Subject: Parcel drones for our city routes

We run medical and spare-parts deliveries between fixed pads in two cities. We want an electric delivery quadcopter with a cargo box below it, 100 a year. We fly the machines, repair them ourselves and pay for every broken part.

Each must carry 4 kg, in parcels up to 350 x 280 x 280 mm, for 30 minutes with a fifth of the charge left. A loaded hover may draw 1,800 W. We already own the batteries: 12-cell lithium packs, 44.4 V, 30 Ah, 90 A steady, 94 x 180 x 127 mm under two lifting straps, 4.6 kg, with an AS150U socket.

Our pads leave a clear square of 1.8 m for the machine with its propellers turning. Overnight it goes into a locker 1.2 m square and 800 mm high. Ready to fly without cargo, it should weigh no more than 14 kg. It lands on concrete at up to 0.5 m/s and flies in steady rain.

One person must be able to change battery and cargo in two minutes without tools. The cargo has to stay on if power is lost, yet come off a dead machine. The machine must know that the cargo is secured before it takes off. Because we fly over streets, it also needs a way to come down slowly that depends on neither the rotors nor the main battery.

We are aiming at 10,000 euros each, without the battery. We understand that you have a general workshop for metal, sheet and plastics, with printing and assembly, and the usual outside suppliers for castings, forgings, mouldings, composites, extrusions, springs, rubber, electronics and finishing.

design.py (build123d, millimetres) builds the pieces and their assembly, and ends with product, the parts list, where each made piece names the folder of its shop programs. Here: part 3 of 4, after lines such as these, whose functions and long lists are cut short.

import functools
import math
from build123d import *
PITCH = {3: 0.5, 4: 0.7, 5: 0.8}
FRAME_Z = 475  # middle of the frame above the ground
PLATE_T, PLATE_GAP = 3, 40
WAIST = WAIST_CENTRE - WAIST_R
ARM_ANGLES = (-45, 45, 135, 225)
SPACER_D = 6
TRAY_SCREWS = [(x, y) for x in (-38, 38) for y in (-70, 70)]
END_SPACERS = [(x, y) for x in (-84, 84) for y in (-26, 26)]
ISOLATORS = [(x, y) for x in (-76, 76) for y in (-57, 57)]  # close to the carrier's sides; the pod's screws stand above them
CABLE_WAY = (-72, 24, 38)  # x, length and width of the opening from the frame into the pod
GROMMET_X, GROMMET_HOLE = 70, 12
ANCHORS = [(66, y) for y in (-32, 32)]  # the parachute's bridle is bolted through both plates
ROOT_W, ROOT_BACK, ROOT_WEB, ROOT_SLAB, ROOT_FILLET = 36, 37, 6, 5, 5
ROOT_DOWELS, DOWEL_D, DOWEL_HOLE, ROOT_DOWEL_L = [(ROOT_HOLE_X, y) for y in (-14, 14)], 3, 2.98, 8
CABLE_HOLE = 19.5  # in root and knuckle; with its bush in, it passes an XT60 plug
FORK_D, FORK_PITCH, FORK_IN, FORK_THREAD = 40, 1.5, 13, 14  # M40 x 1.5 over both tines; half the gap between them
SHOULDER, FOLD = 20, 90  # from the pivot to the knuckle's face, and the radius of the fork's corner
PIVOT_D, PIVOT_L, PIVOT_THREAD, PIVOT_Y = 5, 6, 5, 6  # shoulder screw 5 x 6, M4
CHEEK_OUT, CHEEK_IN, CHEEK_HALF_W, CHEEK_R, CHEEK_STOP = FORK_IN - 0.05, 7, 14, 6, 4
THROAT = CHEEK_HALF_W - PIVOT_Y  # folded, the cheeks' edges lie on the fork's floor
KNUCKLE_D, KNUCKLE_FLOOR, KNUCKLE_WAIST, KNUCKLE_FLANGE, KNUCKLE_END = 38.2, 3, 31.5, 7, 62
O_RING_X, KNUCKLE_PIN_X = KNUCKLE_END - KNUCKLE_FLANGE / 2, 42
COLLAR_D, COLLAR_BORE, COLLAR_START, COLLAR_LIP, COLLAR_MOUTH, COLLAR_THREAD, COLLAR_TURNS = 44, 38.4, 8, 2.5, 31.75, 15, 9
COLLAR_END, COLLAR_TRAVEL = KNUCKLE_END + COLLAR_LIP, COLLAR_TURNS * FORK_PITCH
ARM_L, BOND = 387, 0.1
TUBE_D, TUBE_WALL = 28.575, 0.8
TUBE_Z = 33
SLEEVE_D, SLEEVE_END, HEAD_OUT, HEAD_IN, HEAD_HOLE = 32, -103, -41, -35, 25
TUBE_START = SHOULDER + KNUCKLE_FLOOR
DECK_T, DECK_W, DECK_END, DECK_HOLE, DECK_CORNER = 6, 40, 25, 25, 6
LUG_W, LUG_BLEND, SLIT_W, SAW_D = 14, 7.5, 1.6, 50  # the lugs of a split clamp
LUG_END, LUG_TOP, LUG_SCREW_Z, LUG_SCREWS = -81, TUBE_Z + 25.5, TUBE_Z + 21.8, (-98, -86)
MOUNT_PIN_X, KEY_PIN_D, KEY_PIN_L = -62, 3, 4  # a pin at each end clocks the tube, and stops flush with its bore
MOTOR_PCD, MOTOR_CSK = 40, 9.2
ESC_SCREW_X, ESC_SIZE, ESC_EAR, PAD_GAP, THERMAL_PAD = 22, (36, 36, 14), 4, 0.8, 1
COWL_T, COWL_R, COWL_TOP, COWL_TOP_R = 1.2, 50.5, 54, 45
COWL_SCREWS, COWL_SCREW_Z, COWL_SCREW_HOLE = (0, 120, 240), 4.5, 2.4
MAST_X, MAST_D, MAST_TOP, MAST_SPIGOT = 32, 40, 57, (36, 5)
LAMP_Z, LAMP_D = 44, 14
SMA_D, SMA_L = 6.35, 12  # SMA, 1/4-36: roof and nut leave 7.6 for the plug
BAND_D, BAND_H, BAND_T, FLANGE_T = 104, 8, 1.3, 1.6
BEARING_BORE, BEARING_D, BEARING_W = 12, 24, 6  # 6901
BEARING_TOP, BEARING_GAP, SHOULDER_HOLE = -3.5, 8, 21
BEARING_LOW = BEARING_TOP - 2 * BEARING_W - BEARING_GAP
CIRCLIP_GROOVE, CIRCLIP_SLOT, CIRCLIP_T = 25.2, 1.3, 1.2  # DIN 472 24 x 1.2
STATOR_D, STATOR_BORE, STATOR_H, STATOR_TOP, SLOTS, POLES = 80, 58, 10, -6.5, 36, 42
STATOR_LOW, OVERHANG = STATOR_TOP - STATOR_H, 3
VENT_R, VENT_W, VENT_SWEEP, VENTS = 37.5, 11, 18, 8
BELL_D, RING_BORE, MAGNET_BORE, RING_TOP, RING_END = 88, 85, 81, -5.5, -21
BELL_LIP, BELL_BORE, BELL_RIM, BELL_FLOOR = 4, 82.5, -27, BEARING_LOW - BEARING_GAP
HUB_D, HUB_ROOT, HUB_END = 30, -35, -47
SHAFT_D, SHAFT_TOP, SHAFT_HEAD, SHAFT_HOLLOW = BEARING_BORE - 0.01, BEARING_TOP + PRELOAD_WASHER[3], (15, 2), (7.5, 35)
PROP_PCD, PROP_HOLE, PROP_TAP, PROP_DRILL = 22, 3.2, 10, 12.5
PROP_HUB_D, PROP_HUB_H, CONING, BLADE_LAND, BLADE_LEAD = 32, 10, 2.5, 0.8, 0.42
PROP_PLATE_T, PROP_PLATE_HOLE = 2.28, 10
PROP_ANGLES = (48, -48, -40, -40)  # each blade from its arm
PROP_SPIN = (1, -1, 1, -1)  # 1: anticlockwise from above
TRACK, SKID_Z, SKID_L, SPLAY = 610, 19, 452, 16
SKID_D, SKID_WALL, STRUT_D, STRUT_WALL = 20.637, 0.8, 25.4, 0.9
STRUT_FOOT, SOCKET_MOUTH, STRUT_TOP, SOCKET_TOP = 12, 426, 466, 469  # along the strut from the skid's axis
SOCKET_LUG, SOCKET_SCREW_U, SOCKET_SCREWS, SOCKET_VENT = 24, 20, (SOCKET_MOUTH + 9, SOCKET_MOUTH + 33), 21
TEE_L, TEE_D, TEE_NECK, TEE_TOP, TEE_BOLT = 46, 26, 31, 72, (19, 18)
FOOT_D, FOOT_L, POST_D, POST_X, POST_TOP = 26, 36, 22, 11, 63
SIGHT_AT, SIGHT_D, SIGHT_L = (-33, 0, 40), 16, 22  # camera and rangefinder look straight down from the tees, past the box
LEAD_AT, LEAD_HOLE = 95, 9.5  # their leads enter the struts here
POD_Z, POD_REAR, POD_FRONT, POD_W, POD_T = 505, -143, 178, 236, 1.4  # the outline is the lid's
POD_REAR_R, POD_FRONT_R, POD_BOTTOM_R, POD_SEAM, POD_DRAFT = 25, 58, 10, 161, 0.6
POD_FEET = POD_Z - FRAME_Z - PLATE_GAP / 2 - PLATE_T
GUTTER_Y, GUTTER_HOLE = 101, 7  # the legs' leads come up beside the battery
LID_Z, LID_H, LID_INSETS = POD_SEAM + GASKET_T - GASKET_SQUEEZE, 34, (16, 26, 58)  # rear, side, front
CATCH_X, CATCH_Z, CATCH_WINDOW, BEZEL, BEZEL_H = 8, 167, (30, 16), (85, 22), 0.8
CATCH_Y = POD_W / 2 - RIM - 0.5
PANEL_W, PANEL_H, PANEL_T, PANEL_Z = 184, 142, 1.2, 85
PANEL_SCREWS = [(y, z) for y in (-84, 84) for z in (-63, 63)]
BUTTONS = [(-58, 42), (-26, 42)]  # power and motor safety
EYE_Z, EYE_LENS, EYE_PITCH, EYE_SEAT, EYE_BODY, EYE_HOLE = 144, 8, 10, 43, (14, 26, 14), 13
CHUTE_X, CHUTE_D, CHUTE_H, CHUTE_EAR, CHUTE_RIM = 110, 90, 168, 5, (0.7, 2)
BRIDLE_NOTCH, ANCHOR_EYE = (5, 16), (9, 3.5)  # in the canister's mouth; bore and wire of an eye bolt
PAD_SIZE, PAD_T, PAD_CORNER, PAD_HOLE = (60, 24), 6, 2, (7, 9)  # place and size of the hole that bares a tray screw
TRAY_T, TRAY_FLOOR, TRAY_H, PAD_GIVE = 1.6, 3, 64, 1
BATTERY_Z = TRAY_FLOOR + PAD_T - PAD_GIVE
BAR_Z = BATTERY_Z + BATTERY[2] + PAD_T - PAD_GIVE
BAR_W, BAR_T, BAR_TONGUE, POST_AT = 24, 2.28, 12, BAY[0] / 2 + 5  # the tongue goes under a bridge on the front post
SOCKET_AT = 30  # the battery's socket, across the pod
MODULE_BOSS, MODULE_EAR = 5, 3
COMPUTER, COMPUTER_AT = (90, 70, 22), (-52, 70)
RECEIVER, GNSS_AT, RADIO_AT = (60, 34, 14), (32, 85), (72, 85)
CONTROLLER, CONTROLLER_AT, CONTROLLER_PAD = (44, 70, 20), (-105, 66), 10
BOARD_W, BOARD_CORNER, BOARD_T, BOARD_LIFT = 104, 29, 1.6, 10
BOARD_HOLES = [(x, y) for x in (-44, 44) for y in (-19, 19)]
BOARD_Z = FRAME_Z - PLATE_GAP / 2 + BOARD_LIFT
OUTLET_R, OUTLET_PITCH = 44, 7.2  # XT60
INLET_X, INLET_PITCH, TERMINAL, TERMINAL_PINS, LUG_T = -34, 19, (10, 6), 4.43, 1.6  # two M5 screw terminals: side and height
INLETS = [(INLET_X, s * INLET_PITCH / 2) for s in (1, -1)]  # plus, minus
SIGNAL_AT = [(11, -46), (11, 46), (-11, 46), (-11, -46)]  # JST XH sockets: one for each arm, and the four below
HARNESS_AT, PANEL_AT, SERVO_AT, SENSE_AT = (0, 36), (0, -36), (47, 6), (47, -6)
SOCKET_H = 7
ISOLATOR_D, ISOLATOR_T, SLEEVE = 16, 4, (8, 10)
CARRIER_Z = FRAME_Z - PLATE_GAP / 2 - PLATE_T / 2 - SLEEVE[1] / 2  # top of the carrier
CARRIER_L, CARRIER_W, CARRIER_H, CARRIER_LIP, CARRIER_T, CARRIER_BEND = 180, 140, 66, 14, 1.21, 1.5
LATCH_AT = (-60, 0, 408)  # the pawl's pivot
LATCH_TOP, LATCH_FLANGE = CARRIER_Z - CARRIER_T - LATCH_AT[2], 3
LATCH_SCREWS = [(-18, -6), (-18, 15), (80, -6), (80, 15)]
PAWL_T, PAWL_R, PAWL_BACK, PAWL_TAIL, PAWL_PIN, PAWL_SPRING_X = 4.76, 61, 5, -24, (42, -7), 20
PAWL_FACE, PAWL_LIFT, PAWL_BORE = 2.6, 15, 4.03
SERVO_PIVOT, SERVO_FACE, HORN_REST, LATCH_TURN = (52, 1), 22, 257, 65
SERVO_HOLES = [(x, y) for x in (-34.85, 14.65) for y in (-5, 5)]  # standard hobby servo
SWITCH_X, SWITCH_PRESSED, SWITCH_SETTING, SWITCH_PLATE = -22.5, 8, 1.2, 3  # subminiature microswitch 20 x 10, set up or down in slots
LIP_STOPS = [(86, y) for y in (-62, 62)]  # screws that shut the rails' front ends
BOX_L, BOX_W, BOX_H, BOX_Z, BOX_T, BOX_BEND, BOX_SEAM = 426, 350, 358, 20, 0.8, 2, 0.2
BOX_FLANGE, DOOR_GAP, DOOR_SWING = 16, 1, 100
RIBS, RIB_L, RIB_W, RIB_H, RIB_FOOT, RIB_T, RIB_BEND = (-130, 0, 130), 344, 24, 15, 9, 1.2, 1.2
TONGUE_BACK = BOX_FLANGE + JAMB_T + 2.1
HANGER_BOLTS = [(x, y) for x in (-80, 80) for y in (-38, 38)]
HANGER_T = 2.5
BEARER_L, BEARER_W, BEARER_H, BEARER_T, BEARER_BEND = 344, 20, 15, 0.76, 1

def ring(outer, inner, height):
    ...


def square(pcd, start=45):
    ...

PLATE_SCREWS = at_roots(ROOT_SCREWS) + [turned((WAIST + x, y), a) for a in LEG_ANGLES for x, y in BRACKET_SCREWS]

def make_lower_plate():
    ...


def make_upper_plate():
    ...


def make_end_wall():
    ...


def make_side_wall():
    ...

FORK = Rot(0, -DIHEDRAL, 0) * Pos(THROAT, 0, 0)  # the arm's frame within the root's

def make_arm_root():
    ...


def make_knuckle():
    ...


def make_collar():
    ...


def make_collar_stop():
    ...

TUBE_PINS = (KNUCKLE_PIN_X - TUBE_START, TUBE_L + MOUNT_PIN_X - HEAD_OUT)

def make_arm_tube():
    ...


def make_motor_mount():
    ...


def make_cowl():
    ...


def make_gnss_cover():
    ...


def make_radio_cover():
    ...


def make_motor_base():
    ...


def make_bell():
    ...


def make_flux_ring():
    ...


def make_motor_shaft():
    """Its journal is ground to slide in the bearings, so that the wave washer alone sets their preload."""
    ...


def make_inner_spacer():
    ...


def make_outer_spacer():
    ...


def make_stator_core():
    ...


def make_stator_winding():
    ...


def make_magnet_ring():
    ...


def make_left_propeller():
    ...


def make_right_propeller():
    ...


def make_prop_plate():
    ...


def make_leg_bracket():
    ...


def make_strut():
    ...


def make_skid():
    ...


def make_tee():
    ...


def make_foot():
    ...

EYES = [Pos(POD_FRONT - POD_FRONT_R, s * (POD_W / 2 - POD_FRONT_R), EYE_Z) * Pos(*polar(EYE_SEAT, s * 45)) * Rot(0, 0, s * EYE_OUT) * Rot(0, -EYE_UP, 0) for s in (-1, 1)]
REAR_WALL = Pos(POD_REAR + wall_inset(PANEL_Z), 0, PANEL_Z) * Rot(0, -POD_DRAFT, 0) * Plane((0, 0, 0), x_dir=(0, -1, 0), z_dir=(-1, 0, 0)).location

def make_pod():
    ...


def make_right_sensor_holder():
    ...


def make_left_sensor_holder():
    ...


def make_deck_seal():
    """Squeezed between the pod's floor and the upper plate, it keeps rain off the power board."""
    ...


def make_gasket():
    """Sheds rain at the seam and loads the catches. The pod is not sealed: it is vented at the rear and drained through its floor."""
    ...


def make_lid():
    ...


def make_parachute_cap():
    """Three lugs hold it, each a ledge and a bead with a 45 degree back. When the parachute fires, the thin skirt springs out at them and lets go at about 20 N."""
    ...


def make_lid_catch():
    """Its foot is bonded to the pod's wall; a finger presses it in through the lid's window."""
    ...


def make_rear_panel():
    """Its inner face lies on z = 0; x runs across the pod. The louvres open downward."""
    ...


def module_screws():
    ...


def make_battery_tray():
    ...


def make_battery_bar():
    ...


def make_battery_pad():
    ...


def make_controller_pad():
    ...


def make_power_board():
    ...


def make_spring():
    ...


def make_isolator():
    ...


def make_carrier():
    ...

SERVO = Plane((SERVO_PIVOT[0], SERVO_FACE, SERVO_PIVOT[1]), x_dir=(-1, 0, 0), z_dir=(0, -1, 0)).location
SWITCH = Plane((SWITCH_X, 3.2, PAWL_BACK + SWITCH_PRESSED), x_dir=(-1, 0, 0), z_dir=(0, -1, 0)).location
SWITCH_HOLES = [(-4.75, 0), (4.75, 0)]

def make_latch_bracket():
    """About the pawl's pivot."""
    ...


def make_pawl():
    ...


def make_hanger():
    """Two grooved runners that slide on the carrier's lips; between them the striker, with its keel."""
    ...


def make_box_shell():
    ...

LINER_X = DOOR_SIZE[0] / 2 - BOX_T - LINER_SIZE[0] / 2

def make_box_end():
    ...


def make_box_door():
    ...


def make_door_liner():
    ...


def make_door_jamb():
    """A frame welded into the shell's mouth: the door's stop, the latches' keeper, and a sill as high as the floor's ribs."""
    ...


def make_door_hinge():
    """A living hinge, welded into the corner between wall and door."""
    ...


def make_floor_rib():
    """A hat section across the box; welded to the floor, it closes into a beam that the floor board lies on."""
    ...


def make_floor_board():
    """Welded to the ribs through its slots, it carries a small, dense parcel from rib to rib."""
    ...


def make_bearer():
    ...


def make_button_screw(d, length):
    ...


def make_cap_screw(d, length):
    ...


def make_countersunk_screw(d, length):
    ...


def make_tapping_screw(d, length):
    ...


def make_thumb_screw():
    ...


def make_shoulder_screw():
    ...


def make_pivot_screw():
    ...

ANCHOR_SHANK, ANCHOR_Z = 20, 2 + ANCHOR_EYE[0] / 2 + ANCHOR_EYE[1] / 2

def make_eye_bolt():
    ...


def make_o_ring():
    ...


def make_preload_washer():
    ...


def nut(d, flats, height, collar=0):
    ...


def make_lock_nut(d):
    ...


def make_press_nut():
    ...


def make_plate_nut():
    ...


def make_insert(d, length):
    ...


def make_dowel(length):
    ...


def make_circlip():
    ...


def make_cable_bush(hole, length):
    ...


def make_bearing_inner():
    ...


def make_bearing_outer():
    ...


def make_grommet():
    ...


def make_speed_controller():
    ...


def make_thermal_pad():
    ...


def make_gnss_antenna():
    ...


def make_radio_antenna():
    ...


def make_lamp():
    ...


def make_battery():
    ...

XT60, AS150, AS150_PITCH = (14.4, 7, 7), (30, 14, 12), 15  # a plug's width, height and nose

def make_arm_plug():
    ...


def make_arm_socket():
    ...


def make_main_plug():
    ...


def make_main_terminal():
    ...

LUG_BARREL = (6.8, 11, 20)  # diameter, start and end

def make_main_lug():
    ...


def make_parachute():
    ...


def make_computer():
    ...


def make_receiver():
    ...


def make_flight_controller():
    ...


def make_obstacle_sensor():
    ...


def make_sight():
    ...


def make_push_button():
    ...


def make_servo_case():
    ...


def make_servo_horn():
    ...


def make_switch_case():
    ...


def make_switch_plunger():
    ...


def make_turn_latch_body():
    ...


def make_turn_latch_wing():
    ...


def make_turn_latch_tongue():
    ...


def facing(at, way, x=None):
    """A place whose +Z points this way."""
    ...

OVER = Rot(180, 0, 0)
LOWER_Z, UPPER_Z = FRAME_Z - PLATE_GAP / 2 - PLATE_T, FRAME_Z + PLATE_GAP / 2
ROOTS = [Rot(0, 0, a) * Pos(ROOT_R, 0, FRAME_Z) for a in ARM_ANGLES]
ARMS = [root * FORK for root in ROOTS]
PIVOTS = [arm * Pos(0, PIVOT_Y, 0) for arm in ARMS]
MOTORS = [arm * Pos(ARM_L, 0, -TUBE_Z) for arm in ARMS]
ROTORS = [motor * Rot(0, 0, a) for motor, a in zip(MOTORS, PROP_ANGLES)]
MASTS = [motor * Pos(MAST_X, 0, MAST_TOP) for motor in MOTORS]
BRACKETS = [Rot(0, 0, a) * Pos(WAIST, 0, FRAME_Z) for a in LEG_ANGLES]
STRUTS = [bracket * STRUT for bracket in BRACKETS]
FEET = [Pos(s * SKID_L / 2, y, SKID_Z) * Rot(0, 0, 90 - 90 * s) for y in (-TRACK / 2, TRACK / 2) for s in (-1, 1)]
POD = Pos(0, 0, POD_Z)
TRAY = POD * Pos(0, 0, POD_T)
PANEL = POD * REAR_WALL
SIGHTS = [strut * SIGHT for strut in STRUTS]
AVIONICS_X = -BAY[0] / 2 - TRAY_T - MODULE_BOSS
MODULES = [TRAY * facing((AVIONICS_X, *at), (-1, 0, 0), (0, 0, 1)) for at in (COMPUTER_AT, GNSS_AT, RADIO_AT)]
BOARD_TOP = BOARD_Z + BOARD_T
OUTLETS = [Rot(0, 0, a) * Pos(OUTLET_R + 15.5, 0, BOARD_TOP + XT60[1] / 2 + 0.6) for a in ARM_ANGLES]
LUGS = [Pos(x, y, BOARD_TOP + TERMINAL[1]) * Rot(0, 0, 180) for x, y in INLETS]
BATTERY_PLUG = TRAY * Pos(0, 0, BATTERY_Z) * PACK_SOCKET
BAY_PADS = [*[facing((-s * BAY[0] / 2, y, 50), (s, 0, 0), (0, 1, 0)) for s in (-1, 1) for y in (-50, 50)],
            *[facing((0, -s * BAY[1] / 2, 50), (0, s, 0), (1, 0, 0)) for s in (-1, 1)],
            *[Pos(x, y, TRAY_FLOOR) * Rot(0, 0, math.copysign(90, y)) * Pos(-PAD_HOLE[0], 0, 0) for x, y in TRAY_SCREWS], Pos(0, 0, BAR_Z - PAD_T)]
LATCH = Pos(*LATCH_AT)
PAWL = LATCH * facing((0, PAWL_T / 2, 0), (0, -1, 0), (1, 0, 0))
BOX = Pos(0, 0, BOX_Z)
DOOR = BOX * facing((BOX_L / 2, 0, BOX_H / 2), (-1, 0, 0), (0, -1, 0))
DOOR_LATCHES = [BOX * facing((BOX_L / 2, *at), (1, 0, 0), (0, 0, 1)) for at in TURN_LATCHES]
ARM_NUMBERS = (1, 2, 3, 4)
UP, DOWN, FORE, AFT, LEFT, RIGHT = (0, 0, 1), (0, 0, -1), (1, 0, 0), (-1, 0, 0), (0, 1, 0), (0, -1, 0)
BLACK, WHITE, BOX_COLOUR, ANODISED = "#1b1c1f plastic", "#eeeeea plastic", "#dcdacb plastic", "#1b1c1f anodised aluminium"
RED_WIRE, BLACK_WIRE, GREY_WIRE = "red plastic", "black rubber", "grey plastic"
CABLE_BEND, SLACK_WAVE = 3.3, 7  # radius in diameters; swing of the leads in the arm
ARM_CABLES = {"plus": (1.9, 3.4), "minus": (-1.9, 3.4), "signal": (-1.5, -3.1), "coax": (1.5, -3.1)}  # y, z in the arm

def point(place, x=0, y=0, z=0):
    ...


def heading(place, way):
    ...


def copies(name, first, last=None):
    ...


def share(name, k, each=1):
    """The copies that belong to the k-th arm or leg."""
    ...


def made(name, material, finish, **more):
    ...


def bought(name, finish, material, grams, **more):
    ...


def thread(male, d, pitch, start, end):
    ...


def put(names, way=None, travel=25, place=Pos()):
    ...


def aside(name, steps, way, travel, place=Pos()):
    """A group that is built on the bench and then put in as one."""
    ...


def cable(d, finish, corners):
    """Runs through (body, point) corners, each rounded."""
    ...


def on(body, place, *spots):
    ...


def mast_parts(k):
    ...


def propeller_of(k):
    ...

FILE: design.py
def arm_joints(k):
    arm, ahead = ARMS[k - 1], k % 4 + 1
    return [
        {"name": f"fold {k}", "type": "hinge", "on": "frame", "moves": f"arm {k}", "at": point(PIVOTS[k - 1]), "axis": heading(arm, UP), "range": [0, FOLD],
         "after": {f"collar {k}.turn": 360 * COLLAR_TURNS, **{f"rotor {n}": -PROP_ANGLES[n - 1] for n in (k, ahead)}}, "holds_by": [f"Collar-{k}", f"Arm root-{k}"]},
        {"name": f"collar {k}", "type": "turn-slide", "on": f"arm {k}", "moves": f"collar {k}", "at": point(arm), "axis": heading(arm, FORE),
         "range": {"turn": [0, 360 * COLLAR_TURNS], "slide": [0, COLLAR_TRAVEL]}},
        {"name": f"rotor {k}", "type": "hinge", "on": f"arm {k}", "moves": f"rotor {k}", "at": point(MOTORS[k - 1]), "axis": heading(arm, UP)}]


def arm_stops(k):
    return [*[{"joint": f"collar {k}.slide", "at": end, "between": [f"Collar-{k}", f"{stop}-{k}"]} for end, stop in ((0, "Knuckle"), (COLLAR_TRAVEL, "Collar stop"))],
            *[{"joint": f"fold {k}", "at": end, "between": [f"Knuckle-{k}", f"Arm root-{k}"]} for end in (0, FOLD)]]


def arm_steps(k):
    motor, arm = MOTORS[k - 1], ARMS[k - 1]
    (outer_a, outer_b), (inner_a, inner_b), pins, pivots = [share(n, k, 2) for n in ("Bearing outer ring", "Bearing inner ring", "Key pin", "Pivot screw")]
    aerial, cover = mast_parts(k)
    rotor = [put(f"Bell-{k}"), put(f"Motor shaft-{k}", DOWN, 55, motor), put(f"Flux ring-{k}", UP, 25, motor), put(f"Magnet ring-{k}", UP, 20, motor),
             put(f"Inner spacer-{k}", UP, 32, motor)]
    drive = [put(f"Motor base-{k}"), put([outer_a, inner_a], DOWN, 30, motor), put(f"Outer spacer-{k}", DOWN, 25, motor),
             put([outer_b, inner_b], DOWN, 15, motor), put(f"Circlip-{k}", DOWN, 10, motor), put([f"Stator core-{k}", f"Stator winding-{k}"], DOWN, 30, motor),
             *aside(f"rotor {k}", rotor, DOWN, 35, motor), put(f"Preload washer-{k}", UP, 15, motor), put(f"Retainer-{k}", UP, 15, motor), put(f"Retainer screw-{k}", UP, 25, motor)]
    cowl = [put(f"Cowl-{k}"), put(aerial, UP, 20, motor), put(f"Antenna nut-{k}", DOWN, 60, motor), put(cover, UP, 110, motor), put(f"Lamp-{k}", FORE, 12, motor)]
    fork = [put(f"Arm root-{k}"), put(share("Root dowel", k, 2), DOWN, 10), put(f"Root cable bush-{k}", FORE, 40, arm)]
    knuckle = [put(f"Knuckle-{k}"), put(f"Collar ring-{k}", FORE, 10, arm), put(f"Knuckle cable bush-{k}", FORE, 50, arm), put(f"Arm tube-{k}", FORE, 50, arm),
               put(pins[0], LEFT, 12, arm)]
    whole = [*fork, *aside(f"boom {k}", knuckle, FORE, 40, arm), put(pivots[0], UP, 16, arm), put(pivots[1], DOWN, 16, arm), put(f"Collar-{k}", FORE, ARM_L, arm),
             put(f"Collar stop-{k}", FORE, ARM_L, arm), put(f"Motor mount-{k}", FORE, 70, arm), put(pins[1], LEFT, 12, arm), put(share("Clamp screw", k, 2), LEFT, 20, arm),
             *aside(f"motor {k}", drive, DOWN, 20, motor), put(share("Motor screw", k, 4), UP, 20, motor), put(f"Thermal pad-{k}", UP, 60, motor),
             put(f"Speed controller-{k}", UP, 60, motor), put(share("Controller screw", k, 2), UP, 20, motor), *aside(f"cowl {k}", cowl, UP, 65, motor),
             *[put(c, FORE, 10, motor * Rot(0, 0, a)) for c, a in zip(share("Cowl screw", k, 3), COWL_SCREWS)]]
    return [*aside(f"arm {k}", whole, UP, 30), put(share("Frame screw", k, 4), DOWN, 12), put(f"Arm plug-{k}", FORE, 10, OUTLETS[k - 1])]


def propeller_steps(k):
    return [put(propeller_of(k), DOWN, 12, MOTORS[k - 1]), put(f"Prop plate-{k}", DOWN, 12, MOTORS[k - 1]), put(share("Prop screw", k, 4), DOWN, 25, MOTORS[k - 1])]


def leg_steps(k):
    strut, (rear, front) = STRUTS[k - 1], share("Foot", k, 2)
    leg = [put(f"Skid-{k}"), put(f"Tee-{k}", LEFT, SKID_L / 2 + TEE_L, strut), put(f"Strut-{k}", UP, TEE_TOP, strut), put(share("Tee bolt", k, 2), FORE, 30, strut),
           put(share("Lock nut", k, 2), AFT, 15, strut), put(rear, AFT, FOOT_L + 5), put(front, FORE, FOOT_L + 5),
           put(f"Strut cable bush-{k}", AFT, 8, strut), put(("Camera-1", "Rangefinder-1")[k - 1], UP, 16, SIGHTS[k - 1])]
    return [*aside(f"leg {k}", leg, DOWN, 45, strut), put(share("Clamp screw", k + 4, 2), LEFT, 20, strut)]


def arm_cables(k):
    hub, root, arm, motor = Rot(0, 0, ARM_ANGLES[k - 1]), ROOTS[k - 1], ARMS[k - 1], MOTORS[k - 1]
    body, esc_top, outlet_z = f"arm {k}", DECK_T + ESC_SIZE[2], OUTLETS[0].position.Z
    side, front = math.copysign(1, SIGNAL_AT[k - 1][1]), k <= 2

    def along(kind):
        """Past the pivot to the end of the tube. A hump in the frame's stub and waves in the tube give what folding draws."""
        y, z = ARM_CABLES[kind]
        waves = [(x, y + SLACK_WAVE * (-1) ** i, z) for i, x in enumerate(range(68, 298, 32))]
        return [*on("frame", root, (-72, y, z + 11), (-44, y, z), (-ROOT_WEB, y, z)),
                *on(body, arm, (SHOULDER, y, z), (48, y, z), *waves, (314, y, z), (ARM_L + HEAD_OUT, y, z))]

    def to_controller(kind, x):
        y, z = ARM_CABLES[kind]
        return on(body, motor, (x, y, TUBE_Z + z), (x, y, esc_top))

    power = [cable(3.5, colour, [*on("frame", hub, (OUTLET_R + 27.5, y, outlet_z), (OUTLET_R + 54, y, outlet_z)), *along(kind), *to_controller(kind, -6)])
             for kind, colour, y in (("plus", RED_WIRE, OUTLET_PITCH / 2), ("minus", BLACK_WIRE, -OUTLET_PITCH / 2))]
    signal = cable(2.5, GREY_WIRE, [*on("frame", Pos(*SIGNAL_AT[k - 1], BOARD_TOP), (0, 0, SOCKET_H), (0, 0, 17)), *on("frame", hub, (90, -8, FRAME_Z + 7)),
                                    *along("signal"), *to_controller("signal", -14)])
    lane, (port_y, port_z) = side * (13 if front else 17), RADIO_AT if front else GNSS_AT
    riser = (CABLE_WAY[0] + (7 if front else 3), lane)
    port = (AVIONICS_X - RECEIVER[2] / 2, port_y + side * 10)
    feed = [*on("frame", TRAY, (*port, port_z - RECEIVER[0] / 2), (*port, 24 + 4 * front + 2 * side), (*riser, 6 + 2 * side)),
            *on("frame", Pos(), (*riser, UPPER_Z - 8), *([(20, lane, UPPER_Z - 4)] if front else [])), *on("frame", hub, (100, 8 * side * (-1 if front else 1), FRAME_Z + 9))]
    y, z = ARM_CABLES["coax"]
    loop = [(x, v, TUBE_Z + z) for x, v in ((-26, y), (-12, 34), (14, 34), (14, -24), (MAST_X, -24), (MAST_X, 0))]  # lets the cowl be lifted before unplugging
    coax = cable(2.5, BLACK_WIRE, [*feed, *along("coax"), *on(body, motor, *loop, (MAST_X, 0, MAST_TOP - SMA_L))])
    phases = [cable(2.5, BLACK_WIRE, on(body, motor, (ESC_SIZE[0] / 2, y, esc_top - 5), (VENT_R - 1.5, y, esc_top - 5), (VENT_R - 1.5, y, STATOR_TOP + OVERHANG))) for y in (-4, 0, 4)]
    lamp = cable(1.6, GREY_WIRE, on(body, motor, (6, 6, esc_top), *[(x, v, LAMP_Z) for x, v in ((6, 6), (6, -24), (-22, -24), (-22, 20), (24, 20), (MAST_X + 2, 7), (MAST_X + 13, 2))]))
    return [*power, signal, coax, *phases, lamp]


def body_cables():
    board, frame = Pos(0, 0, BOARD_TOP), Pos()
    inlet_z, plug_z, riser = LUGS[0].position.Z + LUG_BARREL[0] / 2, BATTERY_PLUG.position.Z, CABLE_WAY[0] - 8
    mains = [cable(6.5, colour, on("frame", frame, (x - LUG_BARREL[2], y, inlet_z), (riser, y, inlet_z), (riser, y, POD_Z + 30), (riser, SOCKET_AT + pin, plug_z - 40),
                                   (riser, SOCKET_AT + pin, plug_z), (-52, SOCKET_AT + pin, plug_z)))
             for colour, (x, y), pin in zip((RED_WIRE, BLACK_WIRE), INLETS, (AS150_PITCH / 2, -AS150_PITCH / 2))]

    def from_board(at, shift, lane, rise=22):
        x, y = at[0] + shift, at[1]
        return on("frame", board, (x, y, SOCKET_H), (x, y, rise), (lane[0] + 28, lane[1], rise), (*lane, rise))

    (fx, fy), (fl, fw, fh) = CONTROLLER_AT, CONTROLLER
    top = PAD_T + fh
    computer_x, cy, cw = AVIONICS_X - COMPUTER[2] / 2, COMPUTER_AT[0], COMPUTER[1]
    harness = cable(4, GREY_WIRE, [*from_board(HARNESS_AT, 4, (CABLE_WAY[0], 9)), *on("frame", TRAY, (CABLE_WAY[0], 9, 12), (fx, 9, top - 8), (fx, fy - fw / 2, top - 8))])
    supply = cable(3, RED_WIRE, [*from_board(HARNESS_AT, -12, (CABLE_WAY[0] + 6, 0), 19), *on("frame", TRAY, (CABLE_WAY[0] + 6, 0, 40), (computer_x, cy + cw / 2, 40))])
    buttons = [cable(1.4, colour, [*from_board(PANEL_AT, shift, (CABLE_WAY[0] + 1, -9 + shift / 2), 20),
                                   *on("frame", POD, (CABLE_WAY[0] + 1, -9 + shift / 2, 8), (-94, -9 + shift / 2, 16), (-94, y + tab, PANEL_Z + z),
                                       (REAR_WALL.position.X - PANEL_T + 32.5, y + tab, PANEL_Z + z))])
               for (y, z), shifts in zip(BUTTONS, ((-3.75, -1.25), (1.25, 3.75))) for shift, tab, colour in zip(shifts, (-4, 4), (RED_WIRE, BLACK_WIRE))]
    links = [cable(d, colour, on("frame", TRAY, (fx + 8, y + dy, top), (fx + 8, y + dy, 62), (AVIONICS_X - RECEIVER[2], y + dy, 62)))
             for y in (GNSS_AT[0] + 8, RADIO_AT[0]) for dy, d, colour in ((-2.5, 1.4, RED_WIRE), (0, 2.5, GREY_WIRE), (2.5, 1.4, BLACK_WIRE))]
    links.append(cable(2.5, GREY_WIRE, on("frame", TRAY, (fx - 8, 40, top), (fx - 8, 40, 50), (fx - 8, cy, 50), (AVIONICS_X - COMPUTER[2], cy, 50))))
    trigger = [cable(1.6, colour, on("frame", TRAY, (fx + fl / 2, 92, z), (-66, GUTTER_Y + 5, z), (CHUTE_X - 20, GUTTER_Y + 5, z), (CHUTE_X, 75, z), (CHUTE_X, CHUTE_D / 2, z)))
               for z, colour in ((11, RED_WIRE), (13, BLACK_WIRE))]

    def to_sensor(z, s, *ends):
        back = [(computer_x, -GUTTER_Y, z), *([(-122, -GUTTER_Y, z), (-122, GUTTER_Y, z)] if s > 0 else [])]
        return cable(2.5, BLACK_WIRE, [*on("frame", TRAY, (computer_x, cy - cw / 2, z), *back), *ends])

    eyes = [to_sensor(z, s, *on("frame", TRAY, (76, s * GUTTER_Y, z)), *on("frame", POD * place, (-34, 0, 0), (-EYE_BODY[0], 0, 0))) for z, s, place in zip((102, 96), (-1, 1), EYES)]
    sights = [to_sensor(z, s, *on("frame", TRAY, (0, s * GUTTER_Y, z), (0, s * GUTTER_Y, -POD_T - POD_FEET)),
                        *on("frame", strut, (0, 0, SOCKET_TOP + 12), (0, 0, LEAD_AT), (-17.3, 0, LEAD_AT)), *on("frame", sight, (0, 0, SIGHT_L)))
              for z, s, strut, sight in zip((44, 38), (-1, 1), STRUTS, SIGHTS)]

    def bridle(x, y):
        way = Rot(0, 0, math.degrees(math.atan2(y, x - CHUTE_X)))
        mouth = on("frame", TRAY * Pos(CHUTE_X, 0, 0) * way, (CHUTE_D / 2 + 9, 0, CHUTE_H - BRIDLE_NOTCH[1] + 3), (CHUTE_D / 2 - 5, 0, CHUTE_H - BRIDLE_NOTCH[1] + 3))
        return cable(3, "orange plastic", [*on("frame", TRAY, (x, y, ANCHOR_Z + sum(ANCHOR_EYE) / 2 + ANCHOR_EYE[1] / 2)), *mouth])

    def to_carrier(at, shift, y):
        return [*on("frame", board, (at[0], at[1] + shift, SOCKET_H), (at[0], at[1] + shift, 18), (GROMMET_X, y, 18)), *on("frame", frame, (GROMMET_X, y, CARRIER_Z - 13))]

    servo_y, lead_z = SERVO_FACE + 22, CARRIER_Z - 13 - LATCH_AT[2]
    servo = cable(2.4, GREY_WIRE, [*to_carrier(SERVO_AT, 0, 1.6), *on("frame", LATCH, (GROMMET_X - LATCH_AT[0], servo_y, lead_z), (28, servo_y, lead_z), (28, servo_y, SERVO_PIVOT[1]),
                                                                     (SERVO_PIVOT[0] - 10.1, servo_y, SERVO_PIVOT[1]))])
    tab_z = PAWL_BACK + SWITCH_PRESSED + 9.3
    sense = [cable(1.3, colour, [*to_carrier(SENSE_AT, shift, y), *on("frame", LATCH, (GROMMET_X - LATCH_AT[0], y - 18, lead_z), (SWITCH_X + tab, y - 18, tab_z - 1.5),
                                                                      (SWITCH_X + tab, -1.6, tab_z - 1.5))])
             for shift, y, tab, colour in ((1.25, -0.8, 8, RED_WIRE), (-1.25, -2.4, -0.8, BLACK_WIRE))]
    return [*mains, harness, supply, *buttons, *links, *trigger, *eyes, *sights, servo, *sense, *[bridle(*spot) for spot in ANCHORS]]


if __name__ == "__main__":
    root, knuckle, tube, mount, cowl = make_arm_root(), make_knuckle(), make_arm_tube(), make_motor_mount(), make_cowl()
    collar, o_ring, pivot, root_dowel, key_pin = make_collar(), make_o_ring(), make_pivot_screw(), make_dowel(ROOT_DOWEL_L), ring(KEY_PIN_D, 1.8, KEY_PIN_L)
    collar_stop = make_collar_stop()
    root_bush, knuckle_bush, strut_bush = make_cable_bush(CABLE_HOLE, ROOT_WEB + 2), make_cable_bush(CABLE_HOLE, KNUCKLE_FLOOR), make_cable_bush(LEAD_HOLE, 3)
    base, core, winding, bell, shaft = make_motor_base(), make_stator_core(), make_stator_winding(), make_bell(), make_motor_shaft()

    flux_ring, magnets, circlip, preload_washer = make_flux_ring(), make_magnet_ring(), make_circlip(), make_preload_washer()
    inner_ring, outer_ring, inner_spacer, outer_spacer = make_bearing_inner(), make_bearing_outer(), make_inner_spacer(), make_outer_spacer()
    left_propeller, right_propeller, prop_plate = make_left_propeller(), make_right_propeller(), make_prop_plate()
    esc, thermal_pad, lamp = make_speed_controller(), make_thermal_pad(), make_lamp()
    gnss_antenna, radio_antenna, gnss_cover, radio_cover = make_gnss_antenna(), make_radio_antenna(), make_gnss_cover(), make_radio_cover()
    bracket, strut, skid, tee, foot = make_leg_bracket(), make_strut(), make_skid(), make_tee(), make_foot()
    end_wall, side_wall, catch, bearer, isolator = make_end_wall(), make_side_wall(), make_lid_catch(), make_bearer(), make_isolator()
    battery_pad, controller_pad, receiver, eye, sight = make_battery_pad(), make_controller_pad(), make_receiver(), make_obstacle_sensor(), make_sight()
    rib, plate_nut, switch_nut, eye_bolt, anchor_spacer = make_floor_rib(), make_plate_nut(), make_lock_nut(2), make_eye_bolt(), ring(8, 4, PLATE_GAP)
    latch_body, latch_wing, latch_tongue = make_turn_latch_body(), make_turn_latch_wing(), make_turn_latch_tongue()
    arm_socket, arm_plug, terminal, lug, button, button_nut = make_arm_socket(), make_arm_plug(), make_main_terminal(), make_main_lug(), make_push_button(), nut(16, 18, 3)
    m3x6, m3x8, m5x6, m5x10 = [make_button_screw(*size) for size in ((3, 6), (3, 8), (5, 6), (5, 10))]
    m4x8, m4x10, m4x12, m4x16, m4x20 = [make_button_screw(4, length) for length in (8, 10, 12, 16, 20)]
    clamp_screw, prop_screw, tee_bolt = make_cap_screw(3, 14), make_cap_screw(3, 20), make_cap_screw(4, 20)
    motor_screw, tray_screw = make_countersunk_screw(4, 12), make_countersunk_screw(3, 20)
    cowl_screw, switch_screw, tapping_screw = make_tapping_screw(2.2, 6.5), make_cap_screw(2, 12), make_tapping_screw(2.9, 9.5)
    lock_nut, panel_nut, press_nut, antenna_nut = make_lock_nut(4), make_lock_nut(3), make_press_nut(), nut(SMA_D, 8, 2)
    retainer, washer, sleeve = ring(15, 5.3, 1), ring(12, 4.3, 1), ring(SLEEVE[0], 4.2, SLEEVE[1])
    frame_spacer, board_spacer = ring(SPACER_D, 3, PLATE_GAP), ring(SPACER_D, 3, BOARD_LIFT)
    bearing_zs = (BEARING_TOP - BEARING_W, BEARING_LOW)
    prop_z = HUB_END - PROP_HUB_H / 2
    plate_z = HUB_END - PROP_HUB_H - PROP_PLATE_T

    assembly = Compound(children=[
        Pos(0, 0, LOWER_Z) * make_lower_plate(),  # Lower plate-1
        Pos(0, 0, UPPER_Z) * make_upper_plate(),  # Upper plate-1
        *[Rot(0, 0, a) * Pos(WAIST, 0, FRAME_Z) * end_wall for a in (0, 180)],  # End wall
        *[place * turn * side_wall for place in BRACKETS for turn in (Pos(), OVER)],  # Side wall
        *[Pos(x, y, LOWER_Z + PLATE_T) * frame_spacer for x, y in TRAY_SCREWS + END_SPACERS],  # Frame spacer
        *[Pos(x, y, LOWER_Z) * OVER * m3x8 for x, y in TRAY_SCREWS + END_SPACERS],  # Spacer screw
        *[Pos(x, y, UPPER_Z + PLATE_T) * m3x8 for x, y in END_SPACERS],  # Spacer screw
        *[Pos(x, y, LOWER_Z) * OVER * m4x8 for x, y in PLATE_SCREWS],  # Frame screw
        *[Pos(x, y, UPPER_Z + PLATE_T) * m4x8 for x, y in PLATE_SCREWS],  # Frame screw
        *[Pos(x, y, UPPER_Z) * OVER * plate_nut for x, y in ISOLATORS],  # Plate nut
        *[Pos(x, y, LOWER_Z + PLATE_T) * anchor_spacer for x, y in ANCHORS],  # Anchor spacer
        *[Pos(x, y, LOWER_Z - 1) * washer for x, y in ANCHORS],  # Anchor washer
        *[Pos(x, y, LOWER_Z - 1) * OVER * m4x12 for x, y in ANCHORS],  # Anchor screw
        Pos(GROMMET_X, 0, LOWER_Z + PLATE_T) * make_grommet(),  # Grommet-1
        Pos(0, 0, BOARD_Z) * make_power_board(),  # Power board-1
        *[Pos(x, y, LOWER_Z + PLATE_T) * board_spacer for x, y in BOARD_HOLES],  # Board spacer
        *[Pos(x, y, LOWER_Z) * OVER * m3x8 for x, y in BOARD_HOLES],  # Spacer screw
        *[Pos(x, y, BOARD_TOP) * m3x6 for x, y in BOARD_HOLES],  # Board screw
        *[place * arm_socket for place in OUTLETS],  # Arm socket
        *[place * arm_plug for place in OUTLETS],  # Arm plug
        *[Pos(x, y, BOARD_TOP) * terminal for x, y in INLETS],  # Main terminal
        *[place * lug for place in LUGS],  # Main lug
        *[place * Pos(0, 0, LUG_T) * m5x6 for place in LUGS],  # Terminal screw
        BATTERY_PLUG * make_main_plug(),  # Main plug-1

        *[place * root for place in ROOTS],  # Arm root
        *[place * Pos(x, y, ROOT_SLAB - PLATE_GAP / 2 - ROOT_DOWEL_L) * root_dowel for place in ROOTS for x, y in ROOT_DOWELS],  # Root dowel
        *[place * knuckle for place in ARMS],  # Knuckle
        *[place * turn * Pos(0, 0, CHEEK_OUT) * pivot for place in PIVOTS for turn in (Pos(), OVER)],  # Pivot screw
        *[place * collar for place in ARMS],  # Collar
        *[place * facing((O_RING_X, 0, 0), (1, 0, 0)) * o_ring for place in ARMS],  # Collar ring
        *[place * facing((COLLAR_END + COLLAR_TRAVEL, 0, 0), (1, 0, 0)) * collar_stop for place in ARMS],  # Collar stop
        *[place * facing((-THROAT, 0, 0), (1, 0, 0)) * root_bush for place in ARMS],  # Root cable bush
        *[place * facing((TUBE_START, 0, 0), (1, 0, 0)) * knuckle_bush for place in ARMS],  # Knuckle cable bush
        *[place * Pos(TUBE_START, 0, 0) * tube for place in ARMS],  # Arm tube
        *[place * mount for place in MOTORS],  # Motor mount
        *[place * facing((x, LUG_W / 2, LUG_SCREW_Z), (0, 1, 0)) * clamp_screw for place in MOTORS for x in LUG_SCREWS],  # Clamp screw
        *[place * facing((TUBE_START + x, TUBE_D / 2 - TUBE_WALL, 0), (0, 1, 0)) * key_pin for place in ARMS for x in TUBE_PINS],  # Key pin
        *[place * Pos(0, 0, DECK_T) * thermal_pad for place in MOTORS],  # Thermal pad
        *[place * Pos(0, 0, DECK_T) * esc for place in MOTORS],  # Speed controller
        *[place * Pos(s * ESC_SCREW_X, 0, DECK_T + ESC_EAR) * m3x8 for place in MOTORS for s in (-1, 1)],  # Controller screw
        *[place * cowl for place in MOTORS],  # Cowl
        *[place * Rot(0, 0, a) * facing((BAND_D / 2, 0, COWL_SCREW_Z), (1, 0, 0)) * cowl_screw for place in MOTORS for a in COWL_SCREWS],  # Cowl screw
        *[place * facing((MAST_X + MAST_D / 2 + 1, 0, LAMP_Z), (1, 0, 0)) * lamp for place in MOTORS],  # Lamp
        *[place * radio_antenna for place in MASTS[:2]],  # Radio antenna
        *[place * gnss_antenna for place in MASTS[2:]],  # GNSS antenna
        *[place * Pos(0, 0, -2 * COWL_T) * OVER * antenna_nut for place in MASTS],  # Antenna nut
        *[place * radio_cover for place in MASTS[:2]],  # Radio cover
        *[place * gnss_cover for place in MASTS[2:]],  # GNSS cover

        *[place * base for place in MOTORS],  # Motor base
        *[place * Pos(x, y, DECK_T - 0.1) * motor_screw for place in MOTORS for x, y in square(MOTOR_PCD)],  # Motor screw
        *[place * Pos(0, 0, STATOR_LOW) * core for place in MOTORS],  # Stator core
        *[place * Pos(0, 0, STATOR_LOW) * winding for place in MOTORS],  # Stator winding
        *[place * Pos(0, 0, z) * outer_ring for place in MOTORS for z in bearing_zs],  # Bearing outer ring
        *[place * Pos(0, 0, z) * inner_ring for place in MOTORS for z in bearing_zs],  # Bearing inner ring
        *[place * Pos(0, 0, BEARING_LOW + BEARING_W) * outer_spacer for place in MOTORS],  # Outer spacer
        *[place * Pos(0, 0, BELL_FLOOR) * inner_spacer for place in MOTORS],  # Inner spacer
        *[place * Pos(0, 0, BEARING_LOW - CIRCLIP_T - 0.05) * circlip for place in MOTORS],  # Circlip
        *[place * shaft for place in ROTORS],  # Motor shaft
        *[place * bell for place in ROTORS],  # Bell
        *[place * Pos(0, 0, RING_END) * flux_ring for place in ROTORS],  # Flux ring
        *[place * Pos(0, 0, STATOR_LOW) * magnets for place in ROTORS],  # Magnet ring
        *[place * Pos(0, 0, BEARING_TOP) * preload_washer for place in ROTORS],  # Preload washer
        *[place * Pos(0, 0, SHAFT_TOP) * retainer for place in ROTORS],  # Retainer
        *[place * Pos(0, 0, SHAFT_TOP + 1) * m5x10 for place in ROTORS],  # Retainer screw
        *[place * Pos(0, 0, prop_z) * left_propeller for place in ROTORS[0::2]],  # Left propeller
        *[place * Pos(0, 0, prop_z) * right_propeller for place in ROTORS[1::2]],  # Right propeller
        *[place * Pos(0, 0, plate_z) * prop_plate for place in ROTORS],  # Prop plate
        *[place * Pos(x, y, plate_z) * OVER * prop_screw for place in ROTORS for x, y in square(PROP_PCD)],  # Prop screw

        *[place * bracket for place in BRACKETS],  # Leg bracket
        *[place * facing((SOCKET_SCREW_U, LUG_W / 2, s), (0, 1, 0)) * clamp_screw for place in STRUTS for s in SOCKET_SCREWS],  # Clamp screw
        *[place * Pos(0, 0, STRUT_FOOT) * strut for place in STRUTS],  # Strut
        *[place * tee for place in STRUTS],  # Tee
        *[place * facing((LUG_W / 2, s * TEE_BOLT[0], TEE_BOLT[1]), (1, 0, 0)) * tee_bolt for place in STRUTS for s in (-1, 1)],  # Tee bolt
        *[place * facing((-LUG_W / 2, s * TEE_BOLT[0], TEE_BOLT[1]), (-1, 0, 0)) * lock_nut for place in STRUTS for s in (-1, 1)],  # Lock nut
        *[place * facing((0, -SKID_L / 2, 0), (0, 1, 0)) * skid for place in STRUTS],  # Skid
        *[place * foot for place in FEET],  # Foot
        *[place * facing((-STRUT_D / 2, 0, LEAD_AT), (-1, 0, 0)) * strut_bush for place in STRUTS],  # Strut cable bush
        SIGHTS[0] * sight,  # Camera-1
        SIGHTS[1] * sight,  # Rangefinder-1

        POD * make_pod(),  # Pod-1
        POD * OVER * make_deck_seal(),  # Deck seal-1
        *[POD * Pos(x, y, POD_T) * m4x16 for x, y in ISOLATORS[:2]],  # Pod screw
        *[POD * Pos(x, y, POD_T + CHUTE_EAR) * m4x20 for x, y in ISOLATORS[2:]],  # Parachute screw
        POD * Pos(0, 0, POD_SEAM) * make_gasket(),  # Gasket-1
        POD * Pos(0, 0, LID_Z) * make_lid(),  # Lid-1
        *[POD * Pos(CATCH_X, 0, 0) * Rot(0, 0, a) * Pos(0, CATCH_Y, 0) * catch for a in (180, 0)],  # Lid catch
        PANEL * make_rear_panel(),  # Rear panel-1
        *[PANEL * Pos(y, z, PANEL_T) * m3x8 for y, z in PANEL_SCREWS],  # Panel screw
        *[PANEL * Pos(y, z, -POD_T) * OVER * panel_nut for y, z in PANEL_SCREWS],  # Panel nut
        PANEL * Pos(-BUTTONS[0][0], BUTTONS[0][1], PANEL_T) * button,  # Power button-1
        PANEL * Pos(-BUTTONS[1][0], BUTTONS[1][1], PANEL_T) * button,  # Safety switch-1
        *[PANEL * Pos(-y, z, 0) * OVER * button_nut for y, z in BUTTONS],  # Button nut
        *[POD * place * eye for place in EYES],  # Obstacle sensor
        POD * EYES[0] * make_right_sensor_holder(),  # Right sensor holder-1
        POD * EYES[1] * make_left_sensor_holder(),  # Left sensor holder-1
        TRAY * Pos(CHUTE_X, 0, 0) * make_parachute(),  # Parachute-1
        *[TRAY * Pos(x, y, 0) * eye_bolt for x, y in ANCHORS],  # Anchor eye
        POD * Pos(CHUTE_X, 0, LID_Z) * make_parachute_cap(),  # Parachute cap-1
        TRAY * make_battery_tray(),  # Battery tray-1
        *[TRAY * Pos(x, y, TRAY_FLOOR - 0.1) * tray_screw for x, y in TRAY_SCREWS],  # Tray screw
        TRAY * Pos(0, 0, BATTERY_Z) * make_battery(),  # Battery-1
        *[TRAY * place * battery_pad for place in BAY_PADS],  # Battery pad
        TRAY * Pos(0, 0, BAR_Z) * make_battery_bar(),  # Battery bar-1
        TRAY * Pos(-POST_AT, 0, BAR_Z) * make_insert(4, 8),  # Bar insert-1
        TRAY * Pos(-POST_AT, 0, BAR_Z + BAR_T) * make_thumb_screw(),  # Thumb screw-1
        MODULES[0] * make_computer(),  # Computer-1
        MODULES[1] * receiver,  # GNSS receiver-1
        MODULES[2] * receiver,  # Radio-1
        *[TRAY * facing((AVIONICS_X - MODULE_EAR, y, z), (-1, 0, 0)) * tapping_screw for y, z in module_screws()],  # Module screw
        *[TRAY * Pos(CONTROLLER_AT[0] + x, CONTROLLER_AT[1] + y, 0) * controller_pad for x in (-14, 14) for y in (-26, 26)],  # Controller pad
        TRAY * Pos(*CONTROLLER_AT, PAD_T) * make_flight_controller(),  # Flight controller-1

        Pos(0, 0, CARRIER_Z) * make_carrier(),  # Carrier-1
        *[Pos(x, y, CARRIER_Z - CARRIER_T) * OVER * press_nut for x, y in ISOLATORS],  # Press nut
        *[Pos(x, y, CARRIER_Z - CARRIER_H) * OVER * m3x6 for x, y in LIP_STOPS],  # Stop screw
        *[Pos(x, y, CARRIER_Z - CARRIER_H + CARRIER_T) * panel_nut for x, y in LIP_STOPS],  # Stop nut
        *[Pos(x, y, z) * isolator for z in (CARRIER_Z, CARRIER_Z + SLEEVE[1] - ISOLATOR_T) for x, y in ISOLATORS],  # Isolator
        *[Pos(x, y, CARRIER_Z) * sleeve for x, y in ISOLATORS],  # Isolator sleeve
        *[Pos(x, y, CARRIER_Z + SLEEVE[1]) * washer for x, y in ISOLATORS],  # Isolator washer
        *[Pos(x, y, CARRIER_Z + SLEEVE[1] + 1) * m4x16 for x, y in ISOLATORS],  # Isolator screw
        LATCH * make_latch_bracket(),  # Latch bracket-1
        *[LATCH * Pos(x, y, LATCH_TOP + CARRIER_T) * tapping_screw for x, y in LATCH_SCREWS],  # Latch screw
        LATCH * SERVO * make_servo_case(),  # Servo-1
        LATCH * SERVO * Rot(0, 0, HORN_REST - 180) * make_servo_horn(),  # Servo horn-1
        *[LATCH * SERVO * Pos(x, y, 2.5) * tapping_screw for x, y in SERVO_HOLES],  # Latch screw
        PAWL * make_pawl(),  # Pawl-1
        PAWL * Pos(*PAWL_PIN, PAWL_T) * OVER * make_dowel(10),  # Pawl pin-1
        LATCH * facing((0, PAWL_FACE, 0), (0, -1, 0)) * make_insert(3, 6),  # Pawl insert-1
        LATCH * facing((0, PAWL_FACE, 0), (0, -1, 0)) * make_shoulder_screw(),  # Pawl screw-1
        LATCH * facing((0, PAWL_FACE - 6, 0), (0, 1, 0)) * ring(9, 4.3, 0.8),  # Pawl washer-1
        LATCH * Pos(PAWL_SPRING_X, 0, PAWL_BACK) * make_spring(),  # Spring-1
        LATCH * SWITCH * make_switch_case(),  # Latch switch-1
        LATCH * SWITCH * make_switch_plunger(),  # Switch plunger-1
        *[LATCH * SWITCH * Pos(x, y, 6.4) * switch_screw for x, y in SWITCH_HOLES],  # Switch screw
        *[LATCH * SWITCH * Pos(x, y, -SWITCH_PLATE) * OVER * switch_nut for x, y in SWITCH_HOLES],  # Switch nut

        BOX * make_box_shell(),  # Box shell-1
        BOX * facing((-BOX_L / 2, 0, BOX_H / 2), (1, 0, 0), (0, 1, 0)) * make_box_end(),  # Box end-1
        *[BOX * Pos(x, 0, BOX_T) * rib for x in RIBS],  # Floor rib
        BOX * Pos(0, 0, BOX_T + RIB_H) * make_floor_board(),  # Floor board-1
        *[BOX * Pos(x, 0, BOX_H - BOX_T) * bearer for x, _ in HANGER_BOLTS[::2]],  # Bearer
        BOX * Pos(0, 0, BOX_H) * make_hanger(),  # Hanger-1
        *[BOX * Pos(x, y, BOX_H + HANGER_T) * m4x10 for x, y in HANGER_BOLTS],  # Hanger bolt
        *[BOX * Pos(x, y, BOX_H - BOX_T - BEARER_T) * OVER * lock_nut for x, y in HANGER_BOLTS],  # Lock nut
        DOOR * Pos(0, 0, BOX_FLANGE) * make_door_jamb(),  # Door jamb-1
        DOOR * make_box_door(),  # Box door-1
        DOOR * Pos(LINER_X, 0, BOX_FLANGE) * OVER * make_door_liner(),  # Door liner-1
        BOX * Pos(BOX_L / 2 - BOX_T, BOX_W / 2 - BOX_T, BOX_H / 2) * make_door_hinge(),  # Door hinge-1
        *[place * latch_body for place in DOOR_LATCHES],  # Door latch
        *[place * latch_wing for place in DOOR_LATCHES],  # Latch wing
        *[place * latch_tongue for place in DOOR_LATCHES],  # Latch tongue
        *[place * Pos(0, 0, -BOX_T) * OVER * button_nut for place in DOOR_LATCHES],  # Latch nut
    ])

    bearing, stator = "BEARING 6901", "wound stator 80 x 10, 36 slots, 100 rpm/V, 50 V 32 A"  # the bearing is the sealed stainless kind with C3 play
    servo, switch = "digital servo 5 V 1.4 A, standard case, 1 N m, with single-arm horn", "signal microswitch 20 x 10, 30 V 0.1 A, gold contacts"
    turn_latch, push_button = "quarter-turn wing latch 16 mm with detent, nylon", "panel push button 16 mm, latching, flush, 3 A"
    laminate, al6061, al7075, al5052 = "phenolic laminate", "aluminium 6061-T6", "aluminium 7075-T6", "aluminium 5052-H32"
    spins = lambda turns: {f"rotor {k}": 360 * turns * PROP_SPIN[k - 1] for k in ARM_NUMBERS}
    latch_group = [
        put("Latch bracket-1"), put("Pawl insert-1", RIGHT, 16), put("Servo-1", RIGHT, 60), put("Servo horn-1", RIGHT, 25), put(copies("Latch screw", 5, 8), RIGHT, 35),
        put(["Latch switch-1", "Switch plunger-1"], RIGHT, 15), put(copies("Switch screw", 1, 2), RIGHT, 20), put(copies("Switch nut", 1, 2), LEFT, 5),
        put("Spring-1", DOWN, 35), *aside("pawl", [put("Pawl-1"), put("Pawl pin-1", LEFT, 12)], DOWN, 25), put("Pawl washer-1", RIGHT, 10), put("Pawl screw-1", RIGHT, 20)]
    carrier_group = [put("Carrier-1"), put(copies("Press nut", 1, 4), DOWN, 10), put(copies("Stop screw", 1, 2), DOWN, 10), put(copies("Stop nut", 1, 2), UP, 8),
                     *aside("latch", latch_group, DOWN, 70), put(copies("Latch screw", 1, 4), UP, 14),
                     put(copies("Isolator sleeve", 1, 4), UP, 12), put(copies("Isolator", 1, 4), UP, 14)]
    tray_group = [put("Battery tray-1"), put("Bar insert-1", UP, 12), put(["Computer-1", "GNSS receiver-1", "Radio-1"], AFT, 15), put(copies("Module screw", 1, 6), AFT, 30)]
    holders = ("Right sensor holder-1", "Left sensor holder-1")
    pod_group = [put("Pod-1"), *[put(c, AFT, 15, place) for pair in (holders, copies("Obstacle sensor", 1, 2)) for c, place in zip(pair, EYES)],
                 put("Lid catch-1", LEFT, 10), put("Lid catch-2", RIGHT, 10), put("Gasket-1", UP, 12), put("Deck seal-1", DOWN, 12)]
    panel_group = [put("Rear panel-1"), put(["Power button-1", "Safety switch-1"], UP, 36, PANEL), put(copies("Button nut", 1, 2), DOWN, 36, PANEL)]
    door_group = [put("Box door-1"), *[put([f"Door latch-{n}", f"Latch wing-{n}"], FORE, 50) for n in (1, 2)], put(copies("Latch nut", 1, 2), AFT, 40), put("Door liner-1", AFT, 30)]
    box_group = [put("Box shell-1"), put(copies("Floor rib", 1, 3), UP, 20), put("Floor board-1", UP, 20), put("Hanger-1", UP, 20), put(copies("Bearer", 1, 2), DOWN, 20),
                 put(copies("Hanger bolt", 1, 4), UP, 20), put(copies("Lock nut", 5, 8), DOWN, 20), put("Door jamb-1", FORE, 25), put("Door hinge-1", FORE, 30),
                 *aside("door", door_group, FORE, 30), put(copies("Latch tongue", 1, 2), AFT, 12), put("Box end-1", AFT, 25)]
    door_latches = lambda angle: {f"door latch {n}": angle for n in (1, 2)}

    product = {
        "name": "Delivery quadcopter with cargo box",
        "yearly": 100,
        "pieces": {
            **made("Lower plate", laminate, BLACK), **made("Upper plate", laminate, BLACK), **made("Arm tube", al6061, ANODISED),
            **made("Strut", al7075, ANODISED), **made("Skid", al7075, ANODISED),
            **made("Arm root", al7075, ANODISED, threads=[{"male": True, "d": FORK_D, "pitch": FORK_PITCH, "from": point(FORK, SHOULDER), "to": point(FORK, SHOULDER - FORK_THREAD)}]),
            **made("Collar", al6061, ANODISED, threads=[{"male": False, "d": FORK_D, "pitch": FORK_PITCH, "from": [COLLAR_START, 0, 0], "to": [COLLAR_START + COLLAR_THREAD, 0, 0]}]),
            **made("Knuckle", al7075, ANODISED), **made("Motor mount", al6061, ANODISED), **made("Leg bracket", al6061, ANODISED),
            **made("Motor base", al6061, "aluminium"), **made("Bell", al6061, ANODISED), **made("Inner spacer", al7075, "aluminium"),
            **made("Outer spacer", al7075, "aluminium"), **made("Flux ring", "mild steel S235", "blackened steel"),  # black zinc
            **made("Motor shaft", "stainless steel 303", "stainless steel"), **made("Spring", "stainless steel 304", "stainless steel"), **made("Prop plate", al5052, ANODISED),
            **made("End wall", "PA12", WHITE), **made("Side wall", "PA12", WHITE), **made("Pod", "PA6", WHITE), **made("Lid", "PA12", WHITE),
            **made("Parachute cap", "PA12", WHITE), **made("Rear panel", "PA12", BLACK), **made("Lid catch", "PA12", BLACK),
            **made("Left sensor holder", "PA12", BLACK), **made("Right sensor holder", "PA12", BLACK),
            **made("Battery tray", "PA12", BLACK), **made("Cowl", "PA12", BLACK), **made("Radio cover", "PA12", BLACK), **made("GNSS cover", "PA12", BLACK),
            **made("Tee", "PA12", BLACK), **made("Latch bracket", "PA12", BLACK), **made("Hanger", "PA12", BLACK),
            **made("Foot", "rubber EPDM", "black rubber"), **made("Isolator", "rubber EPDM", "black rubber"), **made("Gasket", "foam", "black rubber"),
            **made("Battery pad", "foam", "black rubber"), **made("Controller pad", "foam", "black rubber"), **made("Deck seal", "foam", "black rubber"),
            **made("Collar stop", "rubber EPDM", "black rubber"),
            **made("Battery bar", al5052, "aluminium"), **made("Pawl", al6061, "aluminium"), **made("Carrier", al5052, ANODISED), **made("Bearer", al5052, "aluminium"),
            **made("Box shell", "PP", BOX_COLOUR), **made("Box end", "PP", BOX_COLOUR), **made("Box door", "PP", BOX_COLOUR), **made("Floor rib", "PP", BOX_COLOUR), **made("Floor board", "PP", BOX_COLOUR),
            **made("Door liner", "PP", BOX_COLOUR), **made("Door jamb", "PP", BOX_COLOUR), **made("Door hinge", "PP", BOX_COLOUR, flexible=True), **made("Power board", "FR4", "green plastic"),

            "Battery": bought("lithium battery 12S 44.4 V 30 Ah, 90 A, with protection board, thermistor, two straps and AS150U-F socket", "dark grey plastic", "lithium polymer", 4600),
            "Left propeller": bought("balanced carbon propeller 750 x 250, anticlockwise", BLACK, "carbon fibre", 97),
            "Right propeller": bought("balanced carbon propeller 750 x 250, clockwise", BLACK, "carbon fibre", 97),
            "Stator core": bought(stator, "steel", "electrical steel M270-35A", 88),
            "Stator winding": bought(stator, "copper", "copper", 55),
            "Magnet ring": bought("rotor magnet set 85 x 81 x 10, 42 poles, N45SH", "nickel", "NdFeB", 32),
            "Speed controller": bought("brushless speed controller 12S 50 V 60 A, potted, opto-isolated, 12 V lamp output", "aluminium", "aluminium", 42),
            "Thermal pad": bought("thermal gap pad 32 x 34 x 1, self-adhesive, 3 W/mK", "grey plastic", "silicone", 3),
            "Flight controller": bought("flight controller 5 V 3 W, two inertial units, barometer and compass", "dark grey plastic", "ABS", 60),
            "Computer": bought("companion computer 12 V 12 W in a finned case", "aluminium", "aluminium", 140),
            "GNSS receiver": bought("dual-antenna RTK receiver 5 V 1 W", "dark grey plastic", "aluminium", 30),
            "Radio": bought("dual-antenna data radio 5 V 3 W", "dark grey plastic", "aluminium", 30),
            "GNSS antenna": bought("helical GNSS antenna, SMA", BLACK, "ABS", 18, threads=thread(True, SMA_D, 0.706, 0, -SMA_L)),
            "Radio antenna": bought("dipole antenna 1.4 GHz, SMA", BLACK, "ABS", 12, threads=thread(True, SMA_D, 0.706, 0, -SMA_L)),
            "Antenna nut": bought("SMA nut 1/4-36", "brass", "brass", 0.5, threads=thread(False, SMA_D, 0.706, 0, 2)),
            "Obstacle sensor": bought("time-of-flight obstacle sensor 5 V 0.4 W, 25 degree field", BLACK, "ABS", 6),
            "Camera": bought("landing camera 16 mm, 5 V 1 W", BLACK, "aluminium", 9),
            "Rangefinder": bought("laser rangefinder 16 mm, 5 V 0.5 W", BLACK, "aluminium", 9),
            "Lamp": bought("LED position lamp 12 V 0.3 W", "white plastic", "PC", 2),
            "Parachute": bought("parachute canister for 18 kg, with its own cell and trigger and a two-leg Dyneema bridle", "dark grey plastic", "nylon", 540),
            "Anchor eye": bought("collared eye bolt M4 x 20, eye 9, stainless, 4 kN", "stainless steel", "stainless steel", 6, threads=thread(True, 4, PITCH[4], 0, -ANCHOR_SHANK)),
            "Anchor spacer": bought("aluminium round spacer M4 x 40, threaded, outside 8", "aluminium", "aluminium", 4.3, threads=thread(False, 4, PITCH[4], 0, PLATE_GAP)),
            "Servo": bought(servo, "black plastic", "pa6, glass-filled", 58.8),
            "Servo horn": bought(servo, "white plastic", "pom", 3.2),
            "Latch switch": bought(switch, "black plastic", "PBT", 1.8),
            "Switch plunger": bought(switch, "red plastic", "pom", 0.1),
            "Power button": bought(push_button, "stainless steel", "stainless steel", 14, threads=thread(True, 16, 1, 0, -15)),
            "Safety switch": bought(push_button, "red plastic", "stainless steel", 14, threads=thread(True, 16, 1, 0, -15)),
            "Button nut": bought("panel nut M16 x 1", "stainless steel", "brass", 2, threads=thread(False, 16, 1, 0, 3)),
            "Arm socket": bought("XT60PW-F board socket, 30 A", "yellow plastic", "PA6", 4),
            "Arm plug": bought("XT60 cable plug, 30 A", "yellow plastic", "PA6", 3.5),
            "Main terminal": bought("solder-in screw terminal M5, 10 x 10 x 6, 85 A", "tin", "brass", 4, threads=thread(False, 5, PITCH[5], 0, TERMINAL[1])),
            "Main lug": bought("bare ring terminal 10 mm2, M5", "tin", "copper, tinned", 3.2),
            "Main plug": bought("AS150U-M anti-spark cable plug, 70 A steady, 150 A peak", BLACK, "PA6", 18),
            "Door latch": bought(turn_latch, BOX_COLOUR, "PA6", 4, threads=thread(True, 16, 1, 0, 2 - TONGUE_BACK)),
            "Latch wing": bought(turn_latch, BOX_COLOUR, "PA6", 3),
            "Latch tongue": bought(turn_latch, BOX_COLOUR, "PA6", 1),
            "Latch nut": bought("panel nut M16 x 1, nylon", BOX_COLOUR, "PA6", 0.4, threads=thread(False, 16, 1, 0, 3)),
            "Grommet": bought("push-in rubber grommet for a 12 mm hole, 12 x 8, 3 mm panel", "black rubber", "rubber", 1),
            "Pivot screw": bought("low-head shoulder screw 5 x 6, M4 x 5, stainless", "blackened steel", "stainless steel", 2.4, threads=thread(True, 4, PITCH[4], 0, -PIVOT_THREAD)),
            "Root cable bush": bought("cable bush for a 19.5 mm hole, 8 long, nylon", BLACK, "PA6", 0.5),
            "Knuckle cable bush": bought("cable bush for a 19.5 mm hole, 3 long, nylon", BLACK, "PA6", 0.3),
